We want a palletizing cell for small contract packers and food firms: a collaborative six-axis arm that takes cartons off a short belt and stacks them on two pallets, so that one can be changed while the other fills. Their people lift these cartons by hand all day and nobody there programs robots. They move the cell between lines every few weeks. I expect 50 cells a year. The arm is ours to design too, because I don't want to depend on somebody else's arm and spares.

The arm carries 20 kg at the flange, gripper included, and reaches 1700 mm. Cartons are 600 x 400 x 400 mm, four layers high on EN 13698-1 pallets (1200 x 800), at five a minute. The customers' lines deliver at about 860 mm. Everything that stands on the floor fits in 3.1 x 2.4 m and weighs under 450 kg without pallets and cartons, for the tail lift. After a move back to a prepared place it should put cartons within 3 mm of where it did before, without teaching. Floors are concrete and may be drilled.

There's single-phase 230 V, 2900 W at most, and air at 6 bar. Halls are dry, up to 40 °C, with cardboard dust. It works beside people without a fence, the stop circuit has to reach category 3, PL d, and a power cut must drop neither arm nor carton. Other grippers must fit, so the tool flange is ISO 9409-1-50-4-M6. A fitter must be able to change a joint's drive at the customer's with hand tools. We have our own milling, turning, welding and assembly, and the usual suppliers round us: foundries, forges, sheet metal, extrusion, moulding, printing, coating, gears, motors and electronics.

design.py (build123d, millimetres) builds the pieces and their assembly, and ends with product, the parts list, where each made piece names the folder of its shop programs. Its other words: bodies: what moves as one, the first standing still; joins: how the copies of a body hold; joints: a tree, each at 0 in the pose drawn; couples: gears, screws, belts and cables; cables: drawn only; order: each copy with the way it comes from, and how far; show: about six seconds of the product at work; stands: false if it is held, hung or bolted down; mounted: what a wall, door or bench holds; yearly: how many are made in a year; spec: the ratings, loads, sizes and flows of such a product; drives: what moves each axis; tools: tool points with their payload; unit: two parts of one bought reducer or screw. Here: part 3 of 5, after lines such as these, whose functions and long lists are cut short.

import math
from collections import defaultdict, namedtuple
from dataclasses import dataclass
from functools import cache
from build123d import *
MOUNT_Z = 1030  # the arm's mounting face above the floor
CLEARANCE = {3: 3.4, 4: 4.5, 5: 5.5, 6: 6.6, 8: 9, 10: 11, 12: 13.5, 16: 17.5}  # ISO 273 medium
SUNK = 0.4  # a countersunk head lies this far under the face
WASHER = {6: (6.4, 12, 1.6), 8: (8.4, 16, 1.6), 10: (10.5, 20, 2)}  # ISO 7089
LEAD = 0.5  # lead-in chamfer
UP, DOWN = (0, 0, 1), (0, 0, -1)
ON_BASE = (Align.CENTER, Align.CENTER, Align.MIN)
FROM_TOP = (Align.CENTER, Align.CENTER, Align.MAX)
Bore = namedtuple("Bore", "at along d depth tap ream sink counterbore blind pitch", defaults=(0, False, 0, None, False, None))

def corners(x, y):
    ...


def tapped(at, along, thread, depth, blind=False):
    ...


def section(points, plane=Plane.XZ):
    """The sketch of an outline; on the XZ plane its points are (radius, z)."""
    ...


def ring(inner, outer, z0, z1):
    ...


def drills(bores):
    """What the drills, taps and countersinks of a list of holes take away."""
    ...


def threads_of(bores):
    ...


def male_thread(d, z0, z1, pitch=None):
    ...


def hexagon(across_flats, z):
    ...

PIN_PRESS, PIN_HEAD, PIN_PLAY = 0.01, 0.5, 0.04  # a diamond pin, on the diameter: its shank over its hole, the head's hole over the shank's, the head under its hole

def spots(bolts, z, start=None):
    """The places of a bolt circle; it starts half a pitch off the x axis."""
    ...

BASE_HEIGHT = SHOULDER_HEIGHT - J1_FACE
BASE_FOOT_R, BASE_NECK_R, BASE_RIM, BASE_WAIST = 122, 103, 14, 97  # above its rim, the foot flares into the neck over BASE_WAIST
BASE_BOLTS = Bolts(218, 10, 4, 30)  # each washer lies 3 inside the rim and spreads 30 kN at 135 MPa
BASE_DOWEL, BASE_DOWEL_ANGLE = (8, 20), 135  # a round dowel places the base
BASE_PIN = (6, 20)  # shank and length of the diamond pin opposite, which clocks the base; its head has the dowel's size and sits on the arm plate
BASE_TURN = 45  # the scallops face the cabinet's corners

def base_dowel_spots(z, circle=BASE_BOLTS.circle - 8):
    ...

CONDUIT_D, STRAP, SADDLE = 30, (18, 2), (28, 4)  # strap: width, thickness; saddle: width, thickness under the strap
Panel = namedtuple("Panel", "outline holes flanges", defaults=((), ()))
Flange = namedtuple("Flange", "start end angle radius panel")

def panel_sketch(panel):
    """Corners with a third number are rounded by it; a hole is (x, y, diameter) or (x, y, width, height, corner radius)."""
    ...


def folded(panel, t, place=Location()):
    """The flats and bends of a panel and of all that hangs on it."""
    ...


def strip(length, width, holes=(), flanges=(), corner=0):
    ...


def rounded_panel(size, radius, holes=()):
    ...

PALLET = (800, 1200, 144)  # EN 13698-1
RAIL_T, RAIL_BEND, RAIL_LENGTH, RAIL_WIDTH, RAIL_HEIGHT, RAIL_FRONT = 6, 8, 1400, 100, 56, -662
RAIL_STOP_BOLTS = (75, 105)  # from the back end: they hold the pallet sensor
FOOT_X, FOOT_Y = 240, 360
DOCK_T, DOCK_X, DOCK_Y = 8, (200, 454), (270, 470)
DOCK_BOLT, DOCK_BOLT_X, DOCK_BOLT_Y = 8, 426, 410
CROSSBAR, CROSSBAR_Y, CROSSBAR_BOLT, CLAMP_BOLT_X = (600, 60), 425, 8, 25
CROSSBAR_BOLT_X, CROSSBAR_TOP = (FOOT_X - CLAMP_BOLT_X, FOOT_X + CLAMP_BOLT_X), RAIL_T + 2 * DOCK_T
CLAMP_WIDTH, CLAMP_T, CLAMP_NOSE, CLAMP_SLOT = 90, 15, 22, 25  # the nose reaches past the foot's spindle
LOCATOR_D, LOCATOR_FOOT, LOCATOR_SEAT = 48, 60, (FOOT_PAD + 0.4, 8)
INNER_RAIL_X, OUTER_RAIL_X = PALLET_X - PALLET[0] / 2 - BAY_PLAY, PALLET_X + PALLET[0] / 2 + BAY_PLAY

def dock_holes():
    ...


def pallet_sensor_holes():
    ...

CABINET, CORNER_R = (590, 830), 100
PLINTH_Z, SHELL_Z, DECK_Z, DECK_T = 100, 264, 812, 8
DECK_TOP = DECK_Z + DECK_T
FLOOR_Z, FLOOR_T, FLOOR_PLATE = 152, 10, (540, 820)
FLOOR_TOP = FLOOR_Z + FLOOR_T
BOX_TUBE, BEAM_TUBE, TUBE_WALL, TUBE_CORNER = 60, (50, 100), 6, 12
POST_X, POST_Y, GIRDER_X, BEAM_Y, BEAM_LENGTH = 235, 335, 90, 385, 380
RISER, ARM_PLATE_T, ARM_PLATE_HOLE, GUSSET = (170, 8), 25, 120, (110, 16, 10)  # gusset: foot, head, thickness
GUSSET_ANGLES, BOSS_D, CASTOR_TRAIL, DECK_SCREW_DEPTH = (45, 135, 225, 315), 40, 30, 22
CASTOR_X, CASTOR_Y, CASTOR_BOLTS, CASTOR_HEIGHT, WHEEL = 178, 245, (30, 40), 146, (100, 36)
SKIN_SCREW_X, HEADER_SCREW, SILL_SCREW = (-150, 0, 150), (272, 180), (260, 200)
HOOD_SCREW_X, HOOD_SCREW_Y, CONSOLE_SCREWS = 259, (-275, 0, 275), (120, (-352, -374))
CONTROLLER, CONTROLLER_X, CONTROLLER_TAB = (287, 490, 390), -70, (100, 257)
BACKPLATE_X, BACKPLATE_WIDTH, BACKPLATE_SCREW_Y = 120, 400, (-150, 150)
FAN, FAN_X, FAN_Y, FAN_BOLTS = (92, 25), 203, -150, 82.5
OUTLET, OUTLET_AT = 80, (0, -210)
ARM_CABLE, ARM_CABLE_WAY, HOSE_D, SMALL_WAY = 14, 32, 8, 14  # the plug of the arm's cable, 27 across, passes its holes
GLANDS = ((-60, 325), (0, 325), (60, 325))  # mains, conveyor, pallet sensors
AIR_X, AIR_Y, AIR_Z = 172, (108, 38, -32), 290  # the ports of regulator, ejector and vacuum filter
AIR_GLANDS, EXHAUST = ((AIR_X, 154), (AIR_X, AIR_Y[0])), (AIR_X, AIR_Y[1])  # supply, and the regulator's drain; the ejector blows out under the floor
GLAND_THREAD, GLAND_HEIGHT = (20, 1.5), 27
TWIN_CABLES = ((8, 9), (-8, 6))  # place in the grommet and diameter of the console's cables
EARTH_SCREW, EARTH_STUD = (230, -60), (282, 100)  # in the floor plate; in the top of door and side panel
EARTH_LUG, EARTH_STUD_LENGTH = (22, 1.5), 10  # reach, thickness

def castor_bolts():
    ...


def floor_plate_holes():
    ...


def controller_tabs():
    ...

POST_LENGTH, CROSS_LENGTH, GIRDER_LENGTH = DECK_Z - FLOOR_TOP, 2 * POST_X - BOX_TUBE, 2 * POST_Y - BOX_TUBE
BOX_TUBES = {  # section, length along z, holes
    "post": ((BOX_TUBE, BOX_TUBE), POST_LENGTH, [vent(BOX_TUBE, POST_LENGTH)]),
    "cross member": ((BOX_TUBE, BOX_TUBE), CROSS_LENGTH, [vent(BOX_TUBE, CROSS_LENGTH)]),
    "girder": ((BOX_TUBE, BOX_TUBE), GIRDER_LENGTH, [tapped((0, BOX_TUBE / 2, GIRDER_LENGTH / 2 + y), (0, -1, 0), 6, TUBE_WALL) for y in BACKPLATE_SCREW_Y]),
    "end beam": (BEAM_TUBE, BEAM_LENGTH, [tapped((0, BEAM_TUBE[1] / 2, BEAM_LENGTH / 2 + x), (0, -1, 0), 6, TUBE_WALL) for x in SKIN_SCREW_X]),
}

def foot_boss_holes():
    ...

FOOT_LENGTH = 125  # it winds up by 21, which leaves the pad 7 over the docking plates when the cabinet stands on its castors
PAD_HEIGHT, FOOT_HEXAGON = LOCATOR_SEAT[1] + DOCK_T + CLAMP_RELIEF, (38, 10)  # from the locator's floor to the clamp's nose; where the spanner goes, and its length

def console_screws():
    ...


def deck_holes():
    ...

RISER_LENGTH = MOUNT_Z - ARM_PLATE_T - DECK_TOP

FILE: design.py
def gusset_panel():
    foot, head, _ = GUSSET
    return Panel([(10, 0), (foot, 0), (foot, 12), (head, RISER_LENGTH), (6, RISER_LENGTH), (0, RISER_LENGTH - 6), (0, 10)])


@cache
def make_gusset():
    with BuildPart() as gusset:
        extrude(panel_sketch(gusset_panel()), GUSSET[2])
    return gusset.part


def arm_plate_holes():
    return [*(tapped(at, DOWN, BASE_BOLTS.thread, ARM_PLATE_T) for at in spots(BASE_BOLTS, ARM_PLATE_T, 0)),
            *(Bore(at, DOWN, size, ARM_PLATE_T, ream=True) for at, size in zip(base_dowel_spots(ARM_PLATE_T), (BASE_DOWEL[0], BASE_PIN[0])))]


def arm_plate_section():
    return [(ARM_PLATE_HOLE / 2, ARM_PLATE_T), (BASE_FOOT_R, ARM_PLATE_T, 1), (BASE_FOOT_R, 0, 1), (ARM_PLATE_HOLE / 2, 0, 1)]


@cache
def make_arm_plate():
    with BuildPart() as plate:
        revolve(section(arm_plate_section()), Axis.Z)
        add(drills(arm_plate_holes()), mode=Mode.SUBTRACT)
    return plate.part


# ---------------------------------------------------------------- skin of the cabinet
SKIN_T, SKIN_BEND = 2, 2
SKIN_ROOT = SKIN_T + SKIN_BEND
DOOR, DOOR_DEPTH, DOOR_GAP, HEADER_Z = (580, 623), 22, 3, 792
DOOR_Z = FLOOR_TOP + SKIN_T
REBATE, END_FLANGE = 16, (360, 36)
DOOR_PIN_Y, DOOR_PIN_DEPTH = 220, 15
GRIP, GRIP_Y, GRIP_Z = (114, 54), 180, 688
LOCK_D, LOCK_Z = 22, 762
LOCK_REACH, LOCK_NOTCH = 46, 100  # of the cam; the gap in the panel's top flange that it swings through
HANDLE, HANDLE_Y, HANDLE_Z = (30, 130), 248, 476
CLINCH_HOLE, PIN, CAM_WIDTH = 6.4, (4, 6), 18
CAM_STOP = (283, HANDLE_Z + (CAM_WIDTH + PIN[0]) / 2)  # y and z


def end_panel(height, flanges, cam_stop=None):
    """One end of the shell or plinth, seen from inside: the flat, a rolled corner on each side, and the doors' rebates.
    flanges gives the diameter of the screw holes in the flange at the "top" or "bottom"; cam_stop, the height of the stud that stops the door's cam."""
    half, (span, width) = CABINET[0] / 2 - CORNER_R, END_FLANGE
    cheek, step = CABINET[1] / 2 - CORNER_R - DOOR[0] / 2 - DOOR_GAP - SKIN_ROOT, DOOR_DEPTH - SKIN_ROOT - SKIN_BEND
    next_leg = lambda length, angle, panel: strip(height, length, (), [Flange((height, length), (0, length), angle, SKIN_BEND, panel)])
    wing = lambda holes: next_leg(cheek, 90, next_leg(step, -90, strip(height, REBATE - SKIN_BEND, holes)))
    stop = [(cam_stop, DOOR[0] / 2 + DOOR_GAP - SKIN_BEND - CAM_STOP[0], PIN[0])] if cam_stop else ()
    bends = [Flange((half, 0), (half, height), 90, CORNER_R - SKIN_T, wing(())), Flange((-half, height), (-half, 0), 90, CORNER_R - SKIN_T, wing(stop))]
    outline = []
    for where, way, edge in (("bottom", 1, 0), ("top", -1, height)):
        outline.append((-way * half, edge))
        if where in flanges:
            root, relief, x = edge + way * SKIN_ROOT, edge + way * (SKIN_ROOT + 1.5), way * span / 2
            outline += [(-x - 2 * way, edge), (-x - 2 * way, relief), (-x, relief), (-x, root), (x, root), (x, relief), (x + 2 * way, relief), (x + 2 * way, edge)]
            d, depth = flanges[where]
            bends.append(Flange((-x, root), (x, root), 90, SKIN_BEND, strip(span, width, [(span / 2 + dx, depth - SKIN_ROOT, d) for dx in SKIN_SCREW_X], corner=4)))
        outline.append((way * half, edge))
    return Panel(outline, (), bends)


def shell_end_panel():
    return end_panel(DECK_Z - SHELL_Z, {"top": (CLINCH_HOLE, DECK_SCREW_DEPTH), "bottom": (CLEARANCE[6] + 0.4, CABINET[1] / 2 - BEAM_Y)}, CAM_STOP[1] - SHELL_Z)


def plinth_end_panel():
    return end_panel(SHELL_Z - PLINTH_Z, {"top": (CLEARANCE[6] + 0.4, CABINET[1] / 2 - BEAM_Y)})


def edge_strip_panel(height, span, width, holes):
    """Header or sill: a strip between the rebates, with a flange along its top; holes are (y, depth from the face, diameter)."""
    half, top = DOOR[0] / 2 + DOOR_GAP - 1, height - SKIN_ROOT
    flange = strip(span, width, [(span / 2 + y, depth - SKIN_ROOT, d) for y, depth, d in holes], corner=4)
    return Panel([(-half, 0), (half, 0), (half, height), (span / 2 + 2, height), (span / 2 + 2, top - 1.5), (span / 2, top - 1.5), (span / 2, top), (-span / 2, top), (-span / 2, top - 1.5),
                  (-span / 2 - 2, top - 1.5), (-span / 2 - 2, height), (-half, height)], (), [Flange((span / 2, top), (-span / 2, top), 90, SKIN_BEND, flange)])


def header_panel():
    return edge_strip_panel(DECK_Z - HEADER_Z, 540, 32, [(side * HEADER_SCREW[1], CABINET[0] / 2 - HEADER_SCREW[0], CLINCH_HOLE) for side in (-1, 1)])


def sill_panel():
    return edge_strip_panel(DOOR_Z - PLINTH_Z, 540, 40, [hole for side in (-1, 1) for hole in ((side * SILL_SCREW[1], CABINET[0] / 2 - SILL_SCREW[0], CLEARANCE[6] + 0.4), (side * DOOR_PIN_Y, DOOR_PIN_DEPTH, PIN[0]))])


def door_pan(holes, stud_x, notch=0):
    """A pan seen from inside; its bottom flange drops over the sill's two pins, and its top flange may have a gap in the middle."""
    half, low, high, leg = DOOR[0] / 2 - SKIN_ROOT, SKIN_ROOT, DOOR[1] - SKIN_ROOT, DOOR_DEPTH - SKIN_ROOT
    box, short = [(-half, low), (half, low), (half, high), (-half, high)], 3
    outline, flanges = [], []
    for k, (a, b) in enumerate(zip(box, box[1:] + box[:1])):
        along = (Vector(*b) - Vector(*a)).normalized()
        start, end, inward = Vector(*a) + along * short, Vector(*b) - along * short, Vector(UP).cross(along) * short
        length = (end - start).length
        outline += [tuple(p)[:2] for p in (start + inward, start, end)]
        pins = [(length / 2 + side * DOOR_PIN_Y, DOOR_PIN_DEPTH - SKIN_ROOT, PIN[0] + 1) for side in (-1, 1)]
        pins = {0: pins, 2: [(length / 2 + stud_x, CABINET[0] / 2 - EARTH_STUD[0] - SKIN_ROOT, PIN[0])]}.get(k, ())
        spans = [(0, (length - notch) / 2), ((length + notch) / 2, length)] if k == 2 and notch else [(0, length)]
        for near, far in spans[::-1]:
            own = [(x - near, y, d) for x, y, d in pins if near < x < far]
            flanges.append(Flange(tuple(end - along * far)[:2], tuple(end - along * near)[:2], 90, SKIN_BEND, strip(far - near, leg, own)))
        if len(spans) > 1:  # there the face runs up to the full height, between two reliefs
            side = [(notch / 2, high), (notch / 2, high - 1.5), (notch / 2 - 2, high - 1.5), (notch / 2 - 2, DOOR[1])]
            outline[-1:-1] = side + [(-x, y) for x, y in side[::-1]]
    return Panel(outline, holes, flanges)


def door_panel():
    return door_pan([(HANDLE_Y, HANDLE_Z - DOOR_Z, HANDLE[0] - 6, HANDLE[1] - 8, 4)], EARTH_STUD[1])


def side_panel_panel():
    return door_pan([*((side * GRIP_Y, GRIP_Z - DOOR_Z, GRIP[0] - 10, GRIP[1] - 10, 4) for side in (-1, 1)), (0, LOCK_Z - DOOR_Z, 16.3)], -EARTH_STUD[1], LOCK_NOTCH)


HOOD_TOP, HOOD_SIDE_ANGLE, HOOD_END_ANGLE, HOOD_SLOT, HOOD_FOOT = (266, 298), 62, 50, 30, 20
CONDUIT_GLAND = (32, 41, 30, 8)  # thread, across flats, height, and the floor that the conduit stands on
HOOD_WAYS = ((0, 65, ARM_CABLE_WAY), (30, 150, CONDUIT_GLAND[0] + 0.5))  # in the back: x, down the slope, diameter; for the arm's cable and the conduit
HOOD_DOTS = ((-45, 46), (45, 46), (0, 85), (0, 124))  # small holes in the front

def hood_panel():
    """The top, four slopes that meet at the corners, and a foot on each side; the front ends above the deck, for the console's cables."""
    (a, b), r, t = (v / 2 for v in HOOD_TOP), SKIN_BEND, SKIN_T
    rad, depth = math.radians, MOUNT_Z - t - DECK_TOP
    reach = lambda half, angle, down: half + r * math.sin(rad(angle)) + (down - r * (1 - math.cos(rad(angle)))) / math.tan(rad(angle)) - 0.3

    def slope(half, angle, other, run, holes=(), foot=False):
        down = lambda v: r * (1 - math.cos(rad(angle))) + v * math.sin(rad(angle))
        mid, top, bottom = half - 3, reach(half, other, down(4)), reach(half, other, down(run))
        feet = [Flange((mid + bottom, run), (mid - bottom, run), angle, r, strip(2 * bottom, HOOD_FOOT, [(bottom + y, HOOD_SCREW_X - foot_x, CLEARANCE[5] + 0.5) for y in HOOD_SCREW_Y], corner=4))] if foot else ()
        return Panel([(0, 0), (2 * mid, 0), (mid + top, 4), (mid + bottom, run), (mid - bottom, run), (mid - top, 4)], [(mid + x, v, d) for x, v, d in holes], feet)

    side_run = (depth - (2 * r + t) * (1 - math.cos(rad(HOOD_SIDE_ANGLE)))) / math.sin(rad(HOOD_SIDE_ANGLE))
    foot_x = a + (2 * r + t) * math.sin(rad(HOOD_SIDE_ANGLE)) + side_run * math.cos(rad(HOOD_SIDE_ANGLE))
    end_run = lambda gap: round((depth - gap - r * (1 - math.cos(rad(HOOD_END_ANGLE)))) / math.sin(rad(HOOD_END_ANGLE)))
    side = slope(b, HOOD_SIDE_ANGLE, HOOD_END_ANGLE, side_run, foot=True)
    front = slope(a, HOOD_END_ANGLE, HOOD_SIDE_ANGLE, end_run(HOOD_SLOT), [(x, v, 5) for x, v in HOOD_DOTS])
    back = slope(a, HOOD_END_ANGLE, HOOD_SIDE_ANGLE, end_run(2), HOOD_WAYS)
    edges = [((-a + 3, -b), (a - 3, -b), HOOD_END_ANGLE, front), ((a, -b + 3), (a, b - 3), HOOD_SIDE_ANGLE, side), ((a - 3, b), (-a + 3, b), HOOD_END_ANGLE, back), ((-a, b - 3), (-a, -b + 3), HOOD_SIDE_ANGLE, side)]
    return Panel([p for start, end, _, _ in edges for p in (start, end)], [(0, 0, 2 * BASE_FOOT_R + 3)], [Flange(start, end, -angle, r, panel) for start, end, angle, panel in edges])


BACKPLATE_HEIGHT = DECK_Z - BOX_TUBE - FLOOR_TOP
DIN_RAIL_Z, DIN_RAIL_LENGTH, DIN_SCREW_Y = (610, 450), 360, (-170, 170)
AIR_BOLTS, AIR_AXIS, AIR_BOWL, EJECTOR_LENGTH = 25, AIR_X - BACKPLATE_X - SKIN_T, 75, 130
AIR_ROOM, AIR_SCREW_OUT, AIR_SCREW_Z = (-92, 172, 380, 80), 12, (210, 350)  # the air set's compartment: y from and to, top, depth; its screws
AIR_WAYS = ((AIR_Y[0], AIR_Z + 42), (AIR_Y[1], AIR_Z + 42), (AIR_Y[2] - 44, AIR_Z))  # through the backplate: two signal cables and the vacuum hose


def air_cover_screws():
    return [(y, z) for y in (AIR_ROOM[0] - AIR_SCREW_OUT, AIR_ROOM[1] + AIR_SCREW_OUT) for z in AIR_SCREW_Z]


def backplate_screws():
    """y and z of each clinch nut in the backplate."""
    return [(y, z) for z in DIN_RAIL_Z for y in DIN_SCREW_Y] + [(y + side * AIR_BOLTS, AIR_Z) for y in AIR_Y for side in (-1, 1)] + air_cover_screws()


def backplate_panel():
    """A Z between floor plate and girder, seen from the side of its devices."""
    half, low, high = BACKPLATE_WIDTH / 2, SKIN_ROOT, BACKPLATE_HEIGHT - SKIN_ROOT
    foot = lambda depth: strip(BACKPLATE_WIDTH, depth + 12, [(half + y, depth, CLEARANCE[6] + 0.4) for y in BACKPLATE_SCREW_Y], corner=4)
    return Panel([(-half, low), (half, low), (half, high), (-half, high)], [*((y, z - FLOOR_TOP, CLINCH_HOLE) for y, z in backplate_screws()), *((y, z - FLOOR_TOP, SMALL_WAY) for y, z in AIR_WAYS)],
                 [Flange((-half, low), (half, low), 90, SKIN_BEND, foot(22 - SKIN_ROOT)), Flange((half, high), (-half, high), -90, SKIN_BEND, foot(BACKPLATE_X - GIRDER_X - SKIN_BEND))])


def air_cover_panel():
    """With backplate and floor it shuts the air set off from the electrical gear: a front, two sides with feet, and a roof that laps them."""
    (y0, y1, top, depth), r, short = AIR_ROOM, SKIN_BEND, 3
    left, right, low, high = y0 + r, y1 - r, SKIN_T + 1, top - FLOOR_TOP - r
    wall, span, run, lap = high - short - low, right - left - 2 * short, depth - r - SKIN_ROOT, short + r

    def side(start, end):
        foot = strip(wall, AIR_SCREW_OUT + 4, [(abs(z - FLOOR_TOP - end[1]), AIR_SCREW_OUT - SKIN_ROOT, CLEARANCE[5]) for z in AIR_SCREW_Z], corner=4)
        upper = [(0, 0), (0.5 - lap, 4), (0.5 - lap, run - 4), (0, run - 2), (0, run)]
        outline = [(wall, 0), (wall, run), *upper[::-1]] if end[1] > start[1] else [(0, run), (0, 0), *((wall - x, y) for x, y in upper)]
        return Flange(start, end, -90, r, Panel(outline, (), [Flange((wall, run), (0, run), 90, r, foot)]))

    eave, back = lap + SKIN_T, depth - r - 0.5
    roof = Panel([(0, 0), (span, 0), (span + eave, 4), (span + eave, back), (-eave, back), (-eave, 4)])
    flanges = [side((right, low), (right, high - short)), Flange((right - short, high), (left + short, high), -90, r, roof), side((left, high - short), (left, low))]
    return Panel([p for flange in flanges for p in flange[:2]], (), flanges)


# ---------------------------------------------------------------- console
CONSOLE_T, CONSOLE_BEND, CONSOLE_WIDTH, CONSOLE_Y = 6, 8, 280, (-538, -338)
BAR_TILT, BAR = 30, (280, 76, 52)
STAND_ANGLE, STAND_WIDTH, STAND_LENGTH, STAND_Y, STAND_FOOT = 57, 150, 350, -458, 50
STAND_SCREWS = [(x, STAND_Y - y) for x in (-55, 55) for y in (20, 38)]
TABLET, TABLET_AT, TABLET_MOUNT = (316, 196, 12), 88, (100, 52)  # along the stand; the mount's side and height
PENDANT, PENDANT_AT = (264, 218, 42), 298
VESA, BAR_SCREW_X = 75, 100  # VESA 75
SCREEN_ROOM = 1  # round the edge of each glass
BUTTONS, STOP_X = (-100, -62, -24, 62, 100), 18
BAR_SPLIT, BAR_WALL, BUTTON_HOLE, BUTTON_THREAD, BUTTON_BARREL = 20, 3, 22.3, 22, 30  # IEC 60947-5-1


def console_plate_panel():
    half, (front, back) = CONSOLE_WIDTH / 2, CONSOLE_Y
    apron = strip(CONSOLE_WIDTH, BAR[1] + 4, [(half + side * BAR_SCREW_X, BAR[1] / 2 + 2, CLEARANCE[5]) for side in (-1, 1)], corner=6)
    return Panel([(-half, front), (half, front), (half, back, 8), (-half, back, 8)], [(x, y, CLEARANCE[6]) for x, y in console_screws()], [Flange((-half, front), (half, front), -BAR_TILT, CONSOLE_BEND, apron)])


def console_plate_holes():
    return [tapped((x, y, CONSOLE_T), DOWN, 5, CONSOLE_T) for x, y in STAND_SCREWS]


def stand_panel():
    half = STAND_WIDTH / 2
    slope = strip(STAND_WIDTH, STAND_LENGTH, [(half + x, at + y, CLEARANCE[4]) for at in (TABLET_AT, PENDANT_AT) for x, y in corners(VESA / 2, VESA / 2)], corner=10)
    return Panel([(-half, STAND_Y - STAND_FOOT, 6), (half, STAND_Y - STAND_FOOT, 6), (half, STAND_Y), (-half, STAND_Y)], [(x, y, CLEARANCE[5]) for x, y in STAND_SCREWS],
                 [Flange((half, STAND_Y), (-half, STAND_Y), STAND_ANGLE, CONSOLE_BEND, slope)])


SHEETS = {"shell end": (shell_end_panel, SKIN_T), "plinth end": (plinth_end_panel, SKIN_T), "header": (header_panel, SKIN_T), "sill": (sill_panel, SKIN_T), "door": (door_panel, SKIN_T),
          "side panel": (side_panel_panel, SKIN_T), "hood": (hood_panel, SKIN_T), "backplate": (backplate_panel, SKIN_T), "air cover": (air_cover_panel, SKIN_T), "screen stand": (stand_panel, CONSOLE_T)}


@cache
def make_bent_sheet(kind):
    panel, thickness = SHEETS[kind]
    with BuildPart() as sheet:
        add(folded(panel(), thickness))
    return sheet.part


@cache
def make_console_plate():
    with BuildPart() as plate:
        add(folded(console_plate_panel(), CONSOLE_T))
        add(drills(console_plate_holes()), mode=Mode.SUBTRACT)
    return plate.part


@cache
def make_slab(width, height, z0, z1, corner, edge=0):
    with BuildPart() as slab:
        with BuildSketch(Plane.XY.offset(z0)):
            RectangleRounded(width, height, corner)
        extrude(amount=z1 - z0)
        if edge:
            fillet(slab.edges().group_by(Axis.Z)[-1], edge)
    return slab.part


def vesa_holes():
    return [tapped((x, y, 0), UP, 4, 9, blind=True) for x, y in corners(VESA / 2, VESA / 2)]


def bar_holes():
    return [tapped((side * BAR_SCREW_X, 0, 0), UP, 5, 12, blind=True) for side in (-1, 1)]


@cache
def make_tablet():
    (width, height, thick), (side, rise) = TABLET, TABLET_MOUNT
    with BuildPart() as tablet:
        add(make_slab(side, side, 0, 14, 10))
        Cylinder(22, rise, align=ON_BASE)
        add(make_slab(width, height, rise, rise + thick, 8, 2))
        add(make_tablet_screen(SCREEN_ROOM), mode=Mode.SUBTRACT)
        with Locations(*(Plane((side * width / 2, -height / 2 + 38, rise + thick / 2), z_dir=(side, 0, 0)) for side in (-1, 1))):
            Box(7, 12, 24, align=ON_BASE)  # plugs
        add(drills(vesa_holes()), mode=Mode.SUBTRACT)
    return tablet.part


def make_tablet_screen(room=0):
    face = TABLET_MOUNT[1] + TABLET[2]
    return make_slab(TABLET[0] - 24 + 2 * room, TABLET[1] - 24 + 2 * room, face - 1, face, 2)


PENDANT_SCREEN, PENDANT_STOP, PENDANT_COLLAR, PENDANT_BACK = (222, 142, -20), (104, 84), (26, 8), 6  # the screen's size and y; the stop button's place; its collar's diameter and height


@cache
def make_pendant_back():
    width, height, thick = PENDANT
    with BuildPart() as back:
        add(make_slab(VESA + 25, VESA + 25, 0, PENDANT_BACK, 10))
        for z, shrink in ((PENDANT_BACK, 30), (PENDANT_BACK + thick - 12, 0)):
            with BuildSketch(Plane.XY.offset(z)):
                RectangleRounded(width - shrink, height - shrink, 22)
        loft()
        with Locations((-width / 2 - 5, -14, PENDANT_BACK + 20)):
            add(make_slab(26, 130, -14, 10, 10, 5))  # hand grip
        add(drills(vesa_holes()), mode=Mode.SUBTRACT)
    return back.part


@cache
def make_pendant_front():
    width, height, thick = PENDANT
    with BuildPart() as front:
        add(make_slab(width, height, PENDANT_BACK + thick - 12, PENDANT_BACK + thick, 22, 4))
        add(make_pendant_screen(SCREEN_ROOM), mode=Mode.SUBTRACT)
    return front.part


@cache
def make_pendant_screen(room=0):
    width, height, y = PENDANT_SCREEN
    with BuildPart() as screen:
        with Locations((0, y, PENDANT_BACK + PENDANT[2])):
            Box(width + 2 * room, height + 2 * room, 1, align=FROM_TOP)
    return screen.part


@cache
def make_stop_button(d, height):
    with BuildPart() as button:
        revolve(section([(0, 0), (d / 2 - 5, 0), (d / 2 - 5, 0.3 * height), (d / 2, 0.35 * height), (d / 2 - 1, height, 3), (0, height)]), Axis.Z)
    return button.part


@cache
def make_push_button():
    with BuildPart() as button:
        revolve(section([(0, -BUTTON_BARREL), (BUTTON_THREAD / 2, -BUTTON_BARREL, 1), (BUTTON_THREAD / 2, 0), (15, 0), (14.5, 9, 1.5), (11.5, 9), (11.5, 8), (0, 8.5)]), Axis.Z)
    return button.part


@cache
def make_stop_collar():
    with BuildPart() as collar:
        revolve(section([(0, -BUTTON_BARREL), (BUTTON_THREAD / 2, -BUTTON_BARREL, 1), (BUTTON_THREAD / 2, 0), (21, 0), (21, 10, 3), (0, 10)]), Axis.Z)
    return collar.part


@cache
def make_bar_base():
    with BuildPart() as base:
        add(make_slab(BAR[0] - 2, BAR[1] - 2, 0, BAR_SPLIT, 8))
        add(make_slab(BAR[0] - 8, BAR[1] - 8, BAR_WALL, BAR_SPLIT, 5), mode=Mode.SUBTRACT)
        with Locations(*(hole.at for hole in bar_holes())):
            Cylinder(6, 19, align=ON_BASE)
        add(drills(bar_holes()), mode=Mode.SUBTRACT)
    return base.part


@cache
def make_bar_lid():
    with BuildPart() as lid:
        add(make_slab(BAR[0], BAR[1], BAR_SPLIT, BAR[2], 9, 6))
        add(make_slab(BAR[0] - 2 * BAR_WALL, BAR[1] - 2 * BAR_WALL, BAR_SPLIT, BAR[2] - BAR_WALL, 6, 3), mode=Mode.SUBTRACT)
        add(drills([Bore((x, 0, BAR[2]), DOWN, BUTTON_HOLE, BAR_WALL) for x in (*BUTTONS, STOP_X)]), mode=Mode.SUBTRACT)
        with Locations(*((x, y, BAR[2]) for x, y in corners(BAR[0] / 2 - 12, BAR[1] / 2 - 12))):  # the lid's captive screws
            Cylinder(4.5, 2, align=FROM_TOP, mode=Mode.SUBTRACT)
            Cylinder(3.3, 2, align=FROM_TOP)
            for angle in (0, 90):
                Box(4.5, 1, 1.5, rotation=(0, 0, angle), align=FROM_TOP, mode=Mode.SUBTRACT)
        with Locations(Plane((BAR[0] / 2, 0, 33), z_dir=(1, 0, 0))):
            Cylinder(12, 26, align=ON_BASE)  # cable gland
    return lid.part


# ---------------------------------------------------------------- fittings of the cabinet
@cache
def make_clinch_nut():
    with BuildPart() as nut:
        revolve(section([(2.5, -0.9), (CLINCH_HOLE / 2, -0.9), (CLINCH_HOLE / 2, 0), (4.35, 0), (4.35, 2), (2.5, 2)]), Axis.Z)
    return nut.part


@cache
def make_clinch_stud(length):
    # the ribbed head, pressed flush into the sheet, is left out
    with BuildPart() as pin:
        revolve(section([(0, 0), (PIN[0] / 2, 0), (PIN[0] / 2, length, LEAD), (0, length)]), Axis.Z)
    return pin.part


@cache
def make_earth_lug(thread):
    reach, thick = EARTH_LUG
    with BuildPart() as lug:
        with BuildSketch():
            Circle(thread + 0.5)
            Rectangle(reach - 3, 6, align=(Align.MIN, Align.CENTER))
            Circle(thread / 2 + 0.2, mode=Mode.SUBTRACT)
        extrude(amount=thick)
        with Locations(Plane((reach, 0, 3.2), z_dir=(1, 0, 0))):
            Cylinder(3, 10, align=FROM_TOP)
    return lug.part


@cache
def make_recessed_grip():
    """z points out of the panel."""
    width, height = GRIP
    with BuildPart() as grip:
        add(make_slab(width, height, 0, 2.5, 6, 1))
        add(make_slab(width - 10.4, height - 10.4, -20, 0, 4))
        with Locations(*((side * (width / 2 - 5.2), 0, -SKIN_T - 2.1) for side in (-1, 1))):
            Box(1.4, 16, 4)  # barbs
        add(make_slab(width - 14, height - 14, -18, 3, 3), mode=Mode.SUBTRACT)
        with Locations((0, height / 2 - 13, 0)):
            Box(width - 14, 12, 4)  # finger ledge
    return grip.part


@cache
def make_lock_barrel():
    with BuildPart() as barrel_:
        revolve(section([(0, -26), (8, -26, 1), (8, 0), (LOCK_D / 2, 0), (LOCK_D / 2, 4, 1.5), (6.5, 4), (6.5, -4), (3, -4), (3, 3), (0, 3)]), Axis.Z)
    return barrel_.part


@cache
def make_lock_cam():
    """Cranked to bear behind the header; its tip, just under the header's flange, keeps the panel from being lifted off its pins."""
    heel = LOCK_REACH - 8
    with BuildPart() as cam:
        extrude(section([(-9, -30), (LOCK_REACH, -30, 2), (LOCK_REACH, -SKIN_T, 1), (heel, -SKIN_T, 1), (heel, -26), (-9, -26)], Plane.YZ), 9, both=True)
    return cam.part


@cache
def make_swing_handle():
    width, height = HANDLE
    with BuildPart() as handle:
        add(make_slab(width, height, 0, 6, 12, 2))
        add(make_slab(width - 12, height - 16, 6, 11, 8, 3))
        add(make_slab(width - 6.4, height - 8.4, -14, 0, 4))
        with Locations(*((0, side * (height / 2 - 4.2), -SKIN_T - 2.1) for side in (-1, 1))):
            Box(10, 1.4, 4)  # barbs
    return handle.part


@cache
def make_handle_cam():
    """It bears behind the rebate of the shell."""
    reach, z = DOOR[0] / 2 - HANDLE_Y - 2, -DOOR_DEPTH - SKIN_T
    with BuildPart() as cam:
        with Locations((0, 0, -14)):
            Cylinder(7, -z - 10, align=FROM_TOP)
        with Locations((-reach / 2 + 4, 0, z)):
            Box(reach + 8, CAM_WIDTH, 4, align=FROM_TOP)
    return cam.part


@cache
def make_controller():
    depth, width, height = CONTROLLER
    with BuildPart() as controller:
        add(make_slab(depth, width, 0, height, 12, 6))
        with Locations(*controller_tabs()):
            Box(30, 26, 3, align=ON_BASE)
            Cylinder(CLEARANCE[6] / 2, 3, align=ON_BASE, mode=Mode.SUBTRACT)
        with Locations(*((-depth / 2, y, 200) for y in range(-180, 181, 30))):
            Box(4, 8, 220, mode=Mode.SUBTRACT)  # vents
    return controller.part


@cache
def make_din_rail():
    """EN 60715 top-hat rail, 35 x 7.5, along x."""
    half = [(0, 0), (13.5, 0), (13.5, 6.5), (17.5, 6.5), (17.5, 7.5), (12.5, 7.5), (12.5, 1), (0, 1)]
    with BuildPart() as rail:
        extrude(section(half[1:-1] + [(-y, z) for y, z in half[-2:0:-1]], Plane.YZ), DIN_RAIL_LENGTH / 2, both=True)
        add(drills([Bore((y, 0, 0), UP, CLEARANCE[5], 1) for y in DIN_SCREW_Y]), mode=Mode.SUBTRACT)
    return rail.part


RAIL_DEVICES = {  # rail, place along it, width, height, depth, grams, what it is
    "Isolator": (0, -160, 36, 85, 70, 180, "switch disconnector 230 V 32 A, two poles"),
    "Breaker": (0, -122, 36, 85, 70, 220, "circuit breaker and fuse 230 V C16, two poles"),
    "Motor protector": (0, -80, 45, 95, 90, 280, "motor-protective circuit breaker 230 V, 1 to 1.6 A, with trip contact"),
    "Safety contactor": (0, -33, 45, 60, 75, 290, "contactor 230 V 7 A, coil 24 V, with mirror contact"),
    "Conveyor contactor": (0, 14, 45, 60, 75, 290, "contactor 230 V 7 A, coil 24 V, with mirror contact and surge diode"),
    "Power supply": (0, 69, 60, 120, 110, 750, "power supply 230 V to 24 V 10 A"),
    "Safety relay": (0, 124, 45, 100, 110, 300, "safety relay 24 V, two channels, category 3 PL d, with two contacts delayed by 0.5 s, 48 V DC 2 A"),
    "Network switch": (0, 164, 30, 100, 75, 250, "Ethernet switch 24 V, five ports"),
    "Terminal block": (1, 0, 260, 55, 45, 750, "two-tier terminal strip, 80 ways with earth and fuse terminals")}


@cache
def make_rail_device(name):
    _, _, width, height, depth, _, _ = RAIL_DEVICES[name]
    half = [(17, 4), (17, 6.4), (17.6, 6.4), (17.6, 7.5)]
    with BuildPart() as device:
        body = [(height / 2, 4), (height / 2, 0.7 * depth), (height / 4, 0.7 * depth), (height / 4, depth)]
        extrude(section(half[::-1] + body + [(-y, z) for y, z in body[::-1] + half], Plane.YZ), width / 2, both=True)
    return device.part


@cache
def make_air_unit(head, knob=None):
    """Filter regulator, ejector or vacuum filter on its bracket, with z out of the backplate: the length of its head, and how far a barrel from the bowl under it rises above the head's axis."""
    with BuildPart() as unit:
        add(make_slab(2 * AIR_BOLTS + 16, 50, 0, 3, 4))
        add(drills([Bore((side * AIR_BOLTS, 0, 0), UP, CLEARANCE[5], 3) for side in (-1, 1)]), mode=Mode.SUBTRACT)
        Box(24, 30, AIR_AXIS, align=ON_BASE)
        with Locations((0, 0, AIR_AXIS)):
            Box(36, head, 44)
        if knob is not None:
            with Locations(Plane((0, -AIR_BOWL, AIR_AXIS), z_dir=(0, 1, 0))):
                Cylinder(16, AIR_BOWL + knob, align=ON_BASE)
    return unit.part


SILENCER = (30, 45, 28, 12)  # diameter, length, stem, and the hose that goes into it


@cache
def make_silencer():
    (d, length, stem, hose), thread = SILENCER, GLAND_THREAD[0] / 2
    with BuildPart() as silencer:
        revolve(section([(0, -length), (d / 2 - 2, -length, 2), (d / 2 - 2, 0), (thread, 0), (thread, FLOOR_T + 2), (thread - 1.5, FLOOR_T + 3), (thread - 1.5, stem), (0, stem)]), Axis.Z)
        extrude(hexagon(d, 0), -8)
        revolve(ring(0, hose, 6 - length, stem), Axis.Z, mode=Mode.SUBTRACT)
    return silencer.part


@cache
def make_fan():
    side, high = FAN
    with BuildPart() as fan:
        add(make_slab(side, side, 0, high, 5))
        revolve(ring(34, side - 5, 0, high), Axis.Z, mode=Mode.SUBTRACT)
        for angle in (0, 90):
            Box(side - 2, 4, 3, rotation=(0, 0, angle), align=ON_BASE)
        add(drills([Bore((x, y, 0), UP, CLEARANCE[4], high) for x, y in corners(FAN_BOLTS / 2, FAN_BOLTS / 2)]), mode=Mode.SUBTRACT)
    return fan.part


@cache
def make_grommet(hole, sheet, bore):
    r = hole / 2
    with BuildPart() as grommet:
        revolve(section([(bore / 2, -sheet - 2), (r + 0.6, -sheet - 2), (r + 0.6, -sheet), (r, -sheet), (r, 0), (r + 3, 0), (r + 3, 3, 1), (bore / 2, 3)]), Axis.Z)
    return grommet.part


@cache
def make_split_grommet(sheet):
    """It opens at its slit, and goes round the arm's cable once the plug is through the hole."""
    with BuildPart() as grommet:
        add(make_grommet(ARM_CABLE_WAY, sheet, ARM_CABLE))
        Box(ARM_CABLE_WAY, 0.4, 4 * DECK_T, align=(Align.MIN, Align.CENTER, Align.CENTER), mode=Mode.SUBTRACT)
    return grommet.part


@cache
def make_conduit_gland():
    """Its claws lock into the conduit's corrugation."""
    (thread, across, height, floor), bore = CONDUIT_GLAND, CONDUIT_D / 2
    with BuildPart() as gland:
        revolve(section([(0, -12), (thread / 2, -12, 1), (thread / 2, 0), (bore + 4, 0), (bore + 4, height, 2), (0, height)]), Axis.Z)
        extrude(hexagon(across, 0), floor)
        revolve(section([(0, -12), (bore - 3, -12), (bore - 3, floor), (bore, floor), (bore, height), (0, height)]), Axis.Z, mode=Mode.SUBTRACT)
    return gland.part


@cache
def make_twin_grommet(hole):
    # it grips one thick and one thin cable; the slits that let their plugs pass are left out
    with BuildPart() as grommet:
        add(make_grommet(hole, DECK_T, 0))
        for x, d in TWIN_CABLES:
            with Locations((x, 0, 0)):
                Cylinder(d / 2, 4 * DECK_T, mode=Mode.SUBTRACT)
    return grommet.part


@cache
def make_cable_gland():
    r = GLAND_THREAD[0] / 2
    with BuildPart() as gland:
        revolve(section([(0, -9), (r, -9, 1), (r, GLAND_HEIGHT - 6), (r + 1.5, GLAND_HEIGHT - 6), (r - 2, GLAND_HEIGHT), (0, GLAND_HEIGHT)]), Axis.Z)
        extrude(hexagon(24, 0), 5)
        extrude(hexagon(24, 9), GLAND_HEIGHT - 15)  # the nut that squeezes the grip
        Cylinder(5.5, 2 * GLAND_HEIGHT, mode=Mode.SUBTRACT)
    return gland.part


@cache
def make_outlet_filter():
    with BuildPart() as outlet:
        add(make_grommet(OUTLET, DECK_T, OUTLET - 6))
        with GridLocations(9, 0, 7, 1):
            Box(3, OUTLET - 4, 2, align=ON_BASE)
        Cylinder(OUTLET / 2 + 3, 4 * DECK_T, mode=Mode.INTERSECT)
    return outlet.part


# ---------------------------------------------------------------- conveyor, drawn about the middle of its belt on the floor
CONVEYOR_AT, CONVEYOR, BELT_Z, DRUM_D, BELT_T = (-400, 1145), (1420, 450), 862, 56, 3
CONVEYOR_LEG, CONVEYOR_LEG_X, DRIVE_BOX = 55, (-565, 515), (210, 675, 610)  # the box: from, to, underside
GUIDE_X, GUIDE_BRACKET_X, GUIDE_TOPS = (-700, 660), (-535, 585), (920, 935)
DRUM_X, DRUM_Z, SIDE_Z = CONVEYOR[0] / 2 - DRUM_D / 2, BELT_Z - BELT_T - DRUM_D / 2, 795
CONVEYOR_FEET = [(x + 45 * (1 if x < 0 else -1), side * (CONVEYOR[1] / 2 - CONVEYOR_LEG / 2)) for x in CONVEYOR_LEG_X for side in (-1, 1)]


@cache
def make_conveyor_frame():
    (length, width), leg, (box0, box1, box_z) = CONVEYOR, CONVEYOR_LEG, DRIVE_BOX
    leg_y, span = width / 2 - leg / 2, CONVEYOR_LEG_X[1] - CONVEYOR_LEG_X[0]
    with BuildPart() as frame:
        for side in (-1, 1):
            cheek = Plane.XZ.offset(-side * (width / 2 - 9))
            extrude(section([(-length / 2 + 45, SIDE_Z), (length / 2 - 45, SIDE_Z), (length / 2, DRUM_Z - 12, 8), (length / 2, BELT_Z - BELT_T, 10), (-length / 2, BELT_Z - BELT_T, 10), (-length / 2, DRUM_Z - 12, 8)], cheek), 9, both=True)
            for x, top in zip(CONVEYOR_LEG_X, (SIDE_Z, box_z)):
                with Locations((x, side * leg_y, 100)):
                    Box(leg, leg, top - 100, align=ON_BASE)
                extrude(section([(x - leg / 2, top - 120), (x + leg / 2, top - 120), (x + leg / 2 + 40, top - 20), (x + leg / 2 + 40, top), (x - leg / 2, top)], Plane.XZ.offset(-side * width / 2)), 3, both=True)
            with Locations((sum(CONVEYOR_LEG_X) / 2, side * leg_y, 165)):
                Box(span, 30, 45)
            heads = [(x, SIDE_Z + 12) for x in (-620, -570, -520, -470, 470, 530, 590, 645)] + [(x, top - dz) for x, top in zip(CONVEYOR_LEG_X, (SIDE_Z, box_z)) for dz in (40, 90)] + [(box0 + 20, box_z + 25), (box0 + 20, box_z + 135), (box1 - 30, box_z + 135)]
            with Locations(*(Plane((x, side * width / 2, z), z_dir=(0, side, 0)) for x, z in heads)):
                Cylinder(7, 8, align=ON_BASE)  # bolt heads
        with Locations(((box0 + box1) / 2, 0, box_z)):
            Box(box1 - box0, width, SIDE_Z - box_z, align=ON_BASE)
        with Locations(*((x, 0, z) for x in CONVEYOR_LEG_X for z in (165, 270))):
            Box(30, width - leg, 45)
        with Locations(*((x, 0, 165) for x in (-330, -100, 130))):
            Box(45, width - leg, 30)
        with Locations((0, 0, BELT_Z - BELT_T)):
            Box(2 * DRUM_X - DRUM_D - 10, width - 20, 3, align=FROM_TOP)  # slider bed
        with Locations(*((x, y, 100) for x, y in CONVEYOR_FEET)):
            Box(45, 40, 6, align=ON_BASE)
    return frame.part


@cache
def make_conveyor_belt():
    with BuildPart() as belt:
        with BuildSketch(Plane.XZ):
            with Locations((0, DRUM_Z)):
                SlotCenterToCenter(2 * DRUM_X, DRUM_D + 2 * BELT_T)
                SlotCenterToCenter(2 * DRUM_X, DRUM_D, mode=Mode.SUBTRACT)
        extrude(amount=CONVEYOR[1] / 2 - 22, both=True)
    return belt.part


@cache
def make_conveyor_drum():
    half = CONVEYOR[1] / 2 - 18
    with BuildPart() as drum:
        revolve(section([(0, -half), (10, -half), (10, 2 - half), (DRUM_D / 2, 2 - half), (DRUM_D / 2, half - 2), (10, half - 2), (10, half), (0, half)]), Axis.Z)
    return drum.part


@cache
def make_conveyor_guide():
    y = -CONVEYOR[1] / 2
    with BuildPart() as guide:
        with BuildSketch(Plane.XZ.offset(-y - 3)):
            with Locations((sum(GUIDE_X) / 2, BELT_Z + 27)):
                RectangleRounded(GUIDE_X[1] - GUIDE_X[0], 56, 16)
        extrude(amount=3)
        for x, top in zip(GUIDE_BRACKET_X, GUIDE_TOPS):
            with Locations((x, y - 2, SIDE_Z + 24)):
                Box(66, 4, top - SIDE_Z - 24, align=ON_BASE)
            with Locations(*(Plane((x + dx, y - 4, SIDE_Z + 42), z_dir=(0, -1, 0)) for dx in (-18, 18))):
                Cylinder(7, 6, align=ON_BASE)
    return guide.part


@cache
def make_conveyor_foot():
    with BuildPart() as foot:
        revolve(section([(0, 0), (30, 0), (30, 6), (10, 20), (6, 20), (6, 100), (0, 100)]), Axis.Z)
        extrude(hexagon(18, 90), 10)
    return foot.part


def make_carton_sensor():
    return make_slab(70, 22, 0, 26, 3, 2)


@cache
def make_conveyor_locator():
    """Anchored to the floor round a foot of 60, which stands in its hole."""
    with BuildPart() as locator:
        extrude(panel_sketch(rounded_panel((160, 90), 12, [(0, 0, 60.4), (-60, 0, CLEARANCE[10]), (60, 0, CLEARANCE[10])])), 6)
    return locator.part


# ---------------------------------------------------------------- the work
CARTON, CARTON_BOARD = (400, 600, 400), 5
PALLET_BOARD, PALLET_BLOCK = 22, 78
PALLET_RUNNERS = ((-350, 100), (0, 145), (350, 100))  # place and width
PALLET_DECK = ((-327.5, 145), (-163.75, 100), (0, 145), (163.75, 100), (327.5, 145))


@cache
def make_pallet():
    width, length, height = PALLET
    with BuildPart() as pallet:
        for x, wide in PALLET_RUNNERS:
            with Locations((x, 0, 0)):
                Box(wide, length, PALLET_BOARD, align=ON_BASE)
                with GridLocations(0, length / 2 - 72.5, 1, 3):
                    Box(wide, 145, PALLET_BOARD + PALLET_BLOCK, align=ON_BASE)
        with Locations((0, 0, PALLET_BOARD + PALLET_BLOCK)), GridLocations(0, length / 2 - 72.5, 1, 3):
            Box(width, 145, PALLET_BOARD, align=ON_BASE)
        for x, wide in PALLET_DECK:
            with Locations((x, 0, height)):
                Box(wide, length, PALLET_BOARD, align=FROM_TOP)
        with Locations(*corners(width / 2, length / 2)):
            Box(24, 24, 2 * height, rotation=(0, 0, 45), mode=Mode.SUBTRACT)
    return pallet.part


@cache
def make_carton():
    width, length, height = CARTON
    with BuildPart() as carton:
        Box(width - 3, length - 3, height, align=ON_BASE)
        chamfer(carton.edges(), 3)
        with Locations((0, 0, CARTON_BOARD)):
            Box(width - 3 - 2 * CARTON_BOARD, length - 3 - 2 * CARTON_BOARD, height - 2 * CARTON_BOARD, align=ON_BASE, mode=Mode.SUBTRACT)
            Box(2, length - 3 - 2 * CARTON_BOARD, height, align=ON_BASE, mode=Mode.SUBTRACT)  # between the flaps
    return carton.part


# ---------------------------------------------------------------- where each copy goes, in the order of assembly
PIECES, PLACES, BODIES, JOINS, ORDER, CABLES = {}, defaultdict(list), defaultdict(list), [], [], []
CELL = "cabinet"
BLUE, WHITE, YELLOW, BLACK, GREY = "#27344d paint", "#ebebe5 paint", "#f2b705 paint", "#141416 paint", "#2e2e30 paint"
FLIP = Rot(0, 180, 0)


def made(name, material, finish, threads=(), folder=None, **more):
    PIECES[name] = {"folder": folder or name.lower().replace(" ", "_"), "material": material, "finish": finish, **({"threads": threads_of(threads)} if any(b.tap for b in threads) else {}), **more}
    return name


def bought(name, sold_as, finish=None, material=None, grams=None, threads=None, **more):
    PIECES[name] = {key: value for key, value in {"bought": sold_as, "finish": finish, "material": material, "grams": grams, "threads": threads, **more}.items() if value}
    return name


def cap_screw(thread, length):
    return bought(f"Cap screw M{thread}x{length}", f"ISO4762 M{thread}x{length}")


def flat_screw(thread, length):
    return bought(f"Flat screw M{thread}x{length}", f"ISO10642 M{thread}x{length}")


def button_screw(thread, length):
    return bought(f"Button screw M{thread}x{length}", f"ISO7380 M{thread}x{length}")


def set_screw(thread, length):
    return bought(f"Set screw M{thread}x{length}", f"ISO4026 M{thread}x{length}")


def washer(thread):
    return bought(f"Washer M{thread}", f"ISO7089 M{thread}")


def cover_screw(length):
    return bought(f"Cover screw 3x{length}", f"countersunk thread-forming screw for plastics 3 x {length}", "zinc steel", "steel", 1, [male_thread(3, -2, -length, -1.1)])


def earth_lug(thread):
    return bought(f"Earth lug M{thread}", f"earth lug M{thread} with toothed lock washer", "brass", "brass", 3)


def dowel(d, length):
    return bought(f"Dowel {d}x{length}", f"ISO2338 {d}x{length}")


def diamond_pin(d, length, larger=PIN_HEAD):
    return bought(f"Diamond pin {d}x{length}", f"hardened locating pin {d} m6 x {length} with a diamond head of {d + larger}", "steel", "steel")


def put(piece, place, body=CELL):
    PLACES[piece].append(place)
    BODIES[body].append(f"{piece}-{len(PLACES[piece])}")
    return BODIES[body][-1]


def way(place, direction=UP):
    return [round(v, 6) for v in (place * Pos(direction)).position - place.position]


def point(place, *at):
    return [round(v, 3) for v in (place * Pos(*at)).position]


def step(steps, names, direction=None, travel=None, **more):
    names = [names] if isinstance(names, str) else list(names)
    steps.append({"put": names, **({"from": list(direction), "travel": travel} if direction else {}), **more})
    return names[0] if len(names) == 1 else names


def group(steps, name, inner, direction=None, travel=None, **more):
    steps.append({"group": name, "steps": inner})
    step(steps, f"@{name}", direction, travel, **more)


def fit(steps, piece, place, body=CELL, direction=UP, travel=60, join=None):
    """Puts one copy, which comes along a direction of its own frame; join is (the other copy, how)."""
    name = step(steps, put(piece, place, body), way(place, direction) if steps else None, travel)
    if join:
        JOINS.append([name, *join])
    return name


def fasten(steps, piece, places, body=CELL, travel=None, join=None, beyond=()):
    """Puts screws, nuts or pins, each along its own z; those that come from one side share a step. beyond: the further moves of the way out."""
    sides = defaultdict(list)
    for place in places:
        sides[tuple(round(v, 4) + 0 for v in way(place))].append(put(piece, place, body))
    for direction, names in sides.items():
        length = travel or (int(piece.rpartition("x")[2]) + 4 if "x" in piece else 20)
        step(steps, names, path=[[v * length for v in direction], *beyond]) if beyond else step(steps, names, direction, length)
        JOINS.extend([name, *join] for name in names if join)
    return [name for names in sides.values() for name in names]


def cable(d, finish, *legs):
    """Each leg is a body, a frame on it, and points in that frame; a point may carry its direction as three more numbers."""
    CABLES.append({"d": d, "finish": finish, "through": [[body, point(frame, *p[:3]), *([way(frame, tuple(Vector(p[3:]).normalized()))] if len(p) > 3 else [])] for body, frame, points in legs for p in points]})


def facing(at, z_dir, x_dir=None):
    return Plane(origin=at, x_dir=x_dir, z_dir=z_dir).location


# ---- floor frame
S235, DC01, ALUMINIUM, ALLOY_STEEL, NYLON = "mild steel S235", "steel DC01", "aluminium 6061-T6", "alloy steel 42CrMo4", "PA12"
CAST = "aluminium A356"
SIDES = ((1, "Right"), (-1, "Left"))
dock, RAILS, LOCATORS, PALLET_SENSORS = [], [], [], []
for side, label in SIDES:
    steps = []
    rail = fit(steps, made(f"{label} inner rail", S235, YELLOW), Pos(side * INNER_RAIL_X, RAIL_FRONT, 0))
    RAILS.append(rail)
    for end in (-1, 1):
        plate_at = Pos(0, 0, RAIL_T + DOCK_T / 2) * Rot(0 if end > 0 else 180, 0 if side > 0 else 180, 0) * Pos(0, 0, -DOCK_T / 2)
        inner = []
        plate = fit(inner, made("Docking plate", S235, YELLOW, dock_holes()), plate_at)
        LOCATORS.append(fit(inner, made("Locator", S235, YELLOW), Pos(side * FOOT_X, end * FOOT_Y, 0), direction=DOWN, travel=20, join=(plate, "weld")))
        group(steps, f"{label} dock {end}", inner, UP, 70)
    bolts = [Pos(side * DOCK_BOLT_X, end * DOCK_BOLT_Y, 0) for end in (-1, 1)]
    fasten(steps, flat_screw(DOCK_BOLT, 25), [at * Pos(0, 0, SUNK) * FLIP for at in bolts])
    fasten(steps, washer(DOCK_BOLT), [at * Pos(0, 0, RAIL_T + DOCK_T) for at in bolts], travel=25)
    fasten(steps, bought("Lock nut M8", "ISO7040 M8"), [at * Pos(0, 0, RAIL_T + DOCK_T + WASHER[DOCK_BOLT][2]) for at in bolts], travel=25)
    group(ORDER, f"{label} guide", steps, UP if ORDER else None, 70)
for side, label in SIDES:
    RAILS.append(fit(ORDER, made(f"{label} outer rail", S235, YELLOW), Pos(side * OUTER_RAIL_X, RAIL_FRONT, 0), travel=70))
    y, z = RAIL_FRONT + RAIL_LENGTH - sum(RAIL_STOP_BOLTS) / 2, RAIL_HEIGHT - 16
    at = facing((side * OUTER_RAIL_X, y, z), (-side, 0, 0), (0, 1, 0))
    PALLET_SENSORS.append(at)
    fit(ORDER, bought("Pallet sensor", "pallet sensor 24 V in a steel stop block", "zinc steel", "steel", grams=340, threads=threads_of(pallet_sensor_holes())), at)
    fasten(ORDER, bought("Hex bolt M8x16", "ISO4017 M8x16"), [at * Pos(*hole.at) * Pos(0, 0, -RAIL_T) * FLIP for hole in pallet_sensor_holes()])

# ---- chassis
chassis, weldment = [], []
floor_plate = fit(weldment, made("Floor plate", S235, WHITE, floor_plate_holes()), Pos(0, 0, FLOOR_Z))
for x, y in corners(FOOT_X, FOOT_Y):
    fit(weldment, made("Foot boss", S235, WHITE, foot_boss_holes()), Pos(x, y, PLINTH_Z), direction=DOWN, join=(floor_plate, "weld"))
posts = [fit(weldment, made("Post", S235, WHITE), Pos(x, y, FLOOR_TOP) * Rot(0, 0, 180 * (x > 0)), join=(floor_plate, "weld")) for x, y in corners(POST_X, POST_Y)]

for end in (-1, 1):
    fit(weldment, made("End beam", S235, WHITE, BOX_TUBES["end beam"][2]), facing((-BEAM_LENGTH / 2, end * BEAM_Y, FLOOR_TOP + BEAM_TUBE[1] / 2), (1, 0, 0), (0, 1, 0)), direction=(0, 1, 0), join=(floor_plate, "weld"))
z_top = DECK_Z - BOX_TUBE / 2
crosses = [fit(weldment, made("Cross member", S235, WHITE), facing((-CROSS_LENGTH / 2, end * POST_Y, z_top), (1, 0, 0), DOWN), direction=(-1, 0, 0), travel=70) for end in (-1, 1)]
girders = [fit(weldment, made("Girder", S235, WHITE, BOX_TUBES["girder"][2]), facing((side * GIRDER_X, -GIRDER_LENGTH / 2, z_top), (0, 1, 0), (1, 0, 0)), direction=(0, -1, 0), travel=70) for side in (-1, 1)]
JOINS += [[crosses[k // 2], post, "weld"] for k, post in enumerate(posts)] + [[girder, cross, "weld"] for girder in girders for cross in crosses]
deck = fit(weldment, made("Deck", S235, WHITE, deck_holes()), Pos(0, 0, DECK_Z))
JOINS += [[deck, tube, "weld"] for tube in crosses + girders]
riser = fit(weldment, made("Riser", S235, WHITE), Pos(0, 0, DECK_TOP), join=(deck, "weld"))
BASE_FRAME = Pos(0, 0, MOUNT_Z + BASE_HEIGHT) * Rot(0, 0, BASE_TURN)
arm_plate = fit(weldment, made("Arm plate", S235, WHITE, arm_plate_holes()), BASE_FRAME * Pos(0, 0, -BASE_HEIGHT - ARM_PLATE_T), join=(riser, "weld"))
for angle in GUSSET_ANGLES:
    gusset = fit(weldment, made("Gusset", S235, WHITE), Rot(0, 0, angle) * facing((RISER[0] / 2, GUSSET[2] / 2, DECK_TOP), (0, -1, 0), (1, 0, 0)), direction=(1, 0, 0), travel=240)
    JOINS += [[gusset, other, "weld"] for other in (riser, deck, arm_plate)]
group(chassis, "weldment", weldment)
for x, y in corners(CASTOR_X, CASTOR_Y):
    at, sold_as = Pos(x, y, FLOOR_Z) * Rot(0, 0, 180 * (y > 0)), "swivel castor 100 with polyurethane wheel, 200 kg"
    step(chassis, [put(bought("Castor fork", sold_as, "zinc steel", "steel", 900), at), put(bought("Castor wheel", sold_as, "#3a3c34 rubber", "PA6", 400), at * facing((0, CASTOR_TRAIL, WHEEL[0] / 2 - CASTOR_HEIGHT), (1, 0, 0)))], DOWN, 60)
fasten(chassis, cap_screw(8, 12), [Pos(x, y, FLOOR_Z - 4) * FLIP for x, y in castor_bolts()])
FEET = []
for x, y in corners(FOOT_X, FOOT_Y):
    inner = []
    FEET.append(fit(inner, bought("Levelling foot", "levelling spindle M24x125, class 8.8, with a fixed pad of 40", "zinc steel", "steel", 580, [male_thread(24, FOOT_LENGTH, sum(FOOT_HEXAGON) + 2)]), Pos(x, y, RAIL_T + DOCK_T - LOCATOR_SEAT[1])))
    fit(inner, bought("Lock nut M24", "ISO4035 M24"), Pos(x, y, PLINTH_Z - 12), travel=60)
    group(chassis, f"foot {len(FEET)}", inner, DOWN, 50)
group(ORDER, "chassis", chassis, path=[[0, 0, 12], [0, -900, 0]])  # it rolls in from the front, and its feet are wound down into the locators
JOINS += [[foot, locator, "rests"] for foot, locator in zip(FEET, (LOCATORS[k] for k in (2, 0, 1, 3)))]
for turn in (0, 180):
    at = Rot(0, 0, turn) * Pos(0, -CROSSBAR_Y, CROSSBAR_TOP)
    fit(ORDER, made("Crossbar", S235, YELLOW), at * Pos(0, 0, -DOCK_T), direction=(0, -1, 0), travel=140)
    for side in (-1, 1):
        fit(ORDER, made("Foot clamp", S235, YELLOW), at * Pos(side * FOOT_X, 0, 0), direction=(0, -1, 0), travel=140)
    bolts = [at * Pos(side * x, 0, CLAMP_T) for side in (-1, 1) for x in CROSSBAR_BOLT_X]
    fasten(ORDER, washer(CROSSBAR_BOLT), bolts)
    fasten(ORDER, bought("Hex bolt M8x35", "ISO4017 M8x35"), [bolt * Pos(0, 0, WASHER[CROSSBAR_BOLT][2]) for bolt in bolts])

# ---- controls
CONTROLLER_AT = Pos(CONTROLLER_X, 0, FLOOR_TOP)
GLAND = bought("Cable gland", "cable gland M20 x 1.5 with strain relief", "light grey plastic", "PA6", 10, [male_thread(GLAND_THREAD[0], 0, -9, GLAND_THREAD[1])])
fasten(ORDER, GLAND, [Pos(x, y, FLOOR_TOP) for x, y in GLANDS], travel=130, beyond=[[0, 160, 0]])
fit(ORDER, bought("Controller", "robot controller 230 V 2500 W, 48 V 40 A out on two feeds fused at 30 A and a brake rail fused at 1 A, with braking shunt, safe torque off, safety-rated limits of joint angle and speed PL d, CAN terminator, 16 inputs and 16 outputs 24 V 0.5 A", "#44474c paint", grams=9000), CONTROLLER_AT, direction=(-1, 0, 0), travel=360)
fasten(ORDER, cap_screw(6, 12), [CONTROLLER_AT * Pos(x, y, 3) for x, y in controller_tabs()])
wired, BACK_AT = [], facing((BACKPLATE_X, 0, FLOOR_TOP), (1, 0, 0), (0, 1, 0))
CLINCH = bought("Clinch nut", "CLINCH M5")
backplate = fit(wired, made("Backplate", "galvanised steel DX51D", "zinc steel"), BACK_AT)
fasten(wired, CLINCH, [BACK_AT * Pos(y, z - FLOOR_TOP, 0) * FLIP for y, z in backplate_screws()], join=(backplate, "press"))
rails_at = [BACK_AT * Pos(0, z - FLOOR_TOP, SKIN_T) for z in DIN_RAIL_Z]
din_rails = [fit(wired, bought("Top hat rail", "top-hat rail 35 x 7.5, EN 60715", "zinc steel", "steel", 120), at) for at in rails_at]
fasten(wired, button_screw(5, 8), [at * Pos(y, 0, 1) for at in rails_at for y in DIN_SCREW_Y])
DEVICE_AT = {}
for name, (row, along, *_, grams, sold_as) in RAIL_DEVICES.items():
    DEVICE_AT[name] = rails_at[row] * Pos(along, 0, 0)
    fit(wired, bought(name, sold_as, "#e3c21b plastic" if name == "Safety relay" else "light grey plastic", "PA6", grams), DEVICE_AT[name], travel=12, join=(din_rails[row], "snap"))
AIR_AT = [BACK_AT * Pos(y, AIR_Z - FLOOR_TOP, SKIN_T) for y in AIR_Y]
fit(wired, bought("Air regulator", "filter regulator G1/4, 5 micron, with automatic drain and pressure switch 24 V", "dark grey plastic", grams=420), AIR_AT[0])
fit(wired, bought("Ejector", "multistage vacuum ejector with normally open valve 24 V, vacuum switch and ported exhaust", "dark grey plastic", grams=600), AIR_AT[1])
fit(wired, bought("Vacuum filter", "vacuum filter G1/4, 10 micron, with a clear bowl", "light grey plastic", grams=120), AIR_AT[2])
for name, (y, z) in zip(("Signal grommet", "Signal grommet", "Hose grommet"), AIR_WAYS):
    fit(wired, bought(name, f"cable grip grommet {SMALL_WAY}", "black rubber", "rubber", 1), BACK_AT * Pos(y, z - FLOOR_TOP, SKIN_T), travel=10, join=(backplate, "snap"))
fasten(wired, button_screw(5, 8), [at * Pos(side * AIR_BOLTS, 0, 3) for at in AIR_AT for side in (-1, 1)])
group(ORDER, "backplate", wired, (1, 0, 0), 220)
fasten(ORDER, cap_screw(6, 12), [Pos(BACKPLATE_X + 22, y, FLOOR_TOP + SKIN_T) for y in BACKPLATE_SCREW_Y] + [Pos(GIRDER_X, y, DECK_Z - BOX_TUBE - SKIN_T) * FLIP for y in BACKPLATE_SCREW_Y])
fasten(ORDER, GLAND, [Pos(x, y, FLOOR_TOP) for x, y in AIR_GLANDS], travel=12, beyond=[[140, 0, 0]])
silencer = bought("Silencer", "exhaust silencer M20 x 1.5 with a push-in stem for 12 mm hose", "black plastic", "PA6", 25, [male_thread(GLAND_THREAD[0], 0, FLOOR_T + 2, GLAND_THREAD[1])])
step(ORDER, put(silencer, Pos(*EXHAUST, FLOOR_Z)), path=[[0, 0, -SILENCER[2] - 2], [140, 0, 0]])
fit(ORDER, made("Air cover", "galvanised steel DX51D", "zinc steel"), BACK_AT * Pos(0, 0, SKIN_T + AIR_ROOM[3]), travel=180)
fasten(ORDER, button_screw(5, 8), [BACK_AT * Pos(y, z - FLOOR_TOP, 2 * SKIN_T) for y, z in air_cover_screws()])
fit(ORDER, earth_lug(6), Pos(*EARTH_SCREW, FLOOR_TOP) * Rot(0, 0, 90), travel=20)
fasten(ORDER, cap_screw(6, 12), [Pos(*EARTH_SCREW, FLOOR_TOP + EARTH_LUG[1])])
fit(ORDER, bought("Fan", "fan 24 V 3 W, 92 x 25, with filter", "black plastic", grams=130), Pos(FAN_X, FAN_Y, FLOOR_TOP), direction=(1, 0, 0), travel=120)
fasten(ORDER, cap_screw(4, 35), [Pos(FAN_X + x, FAN_Y + y, FLOOR_TOP + FAN[1]) for x, y in corners(FAN_BOLTS / 2, FAN_BOLTS / 2)])

# ---- skin
SHELLS, HEADERS, SILLS = [], [], []
for end in (-1, 1):
    at = lambda z: facing((0, end * CABINET[1] / 2, z), (0, -end, 0), (end, 0, 0))
    fit(ORDER, made("Plinth end", DC01, BLACK), at(PLINTH_Z), direction=DOWN, travel=160)
    inner = []
    SHELLS.append(fit(inner, made("Shell end", DC01, WHITE), at(SHELL_Z)))
    fasten(inner, CLINCH, [Pos(x, end * (CABINET[1] / 2 - DECK_SCREW_DEPTH), DECK_Z - SKIN_T) * FLIP for x in SKIN_SCREW_X], join=(SHELLS[-1], "press"))
    if end > 0:
        fit(inner, bought("Clinch stud", f"STUD M4x{PIN[1]}"), facing((DOOR_DEPTH - CABINET[0] / 2, *CAM_STOP), (1, 0, 0)), direction=DOWN, travel=10, join=(SHELLS[-1], "press"))
    group(ORDER, f"shell {end}", inner, (0, end, 0), 160)
    fasten(ORDER, cap_screw(6, 12), [Pos(x, end * BEAM_Y, SHELL_Z + SKIN_T) for x in SKIN_SCREW_X], beyond=[[0, -122 * end, 0], [-500, 0, 0]])
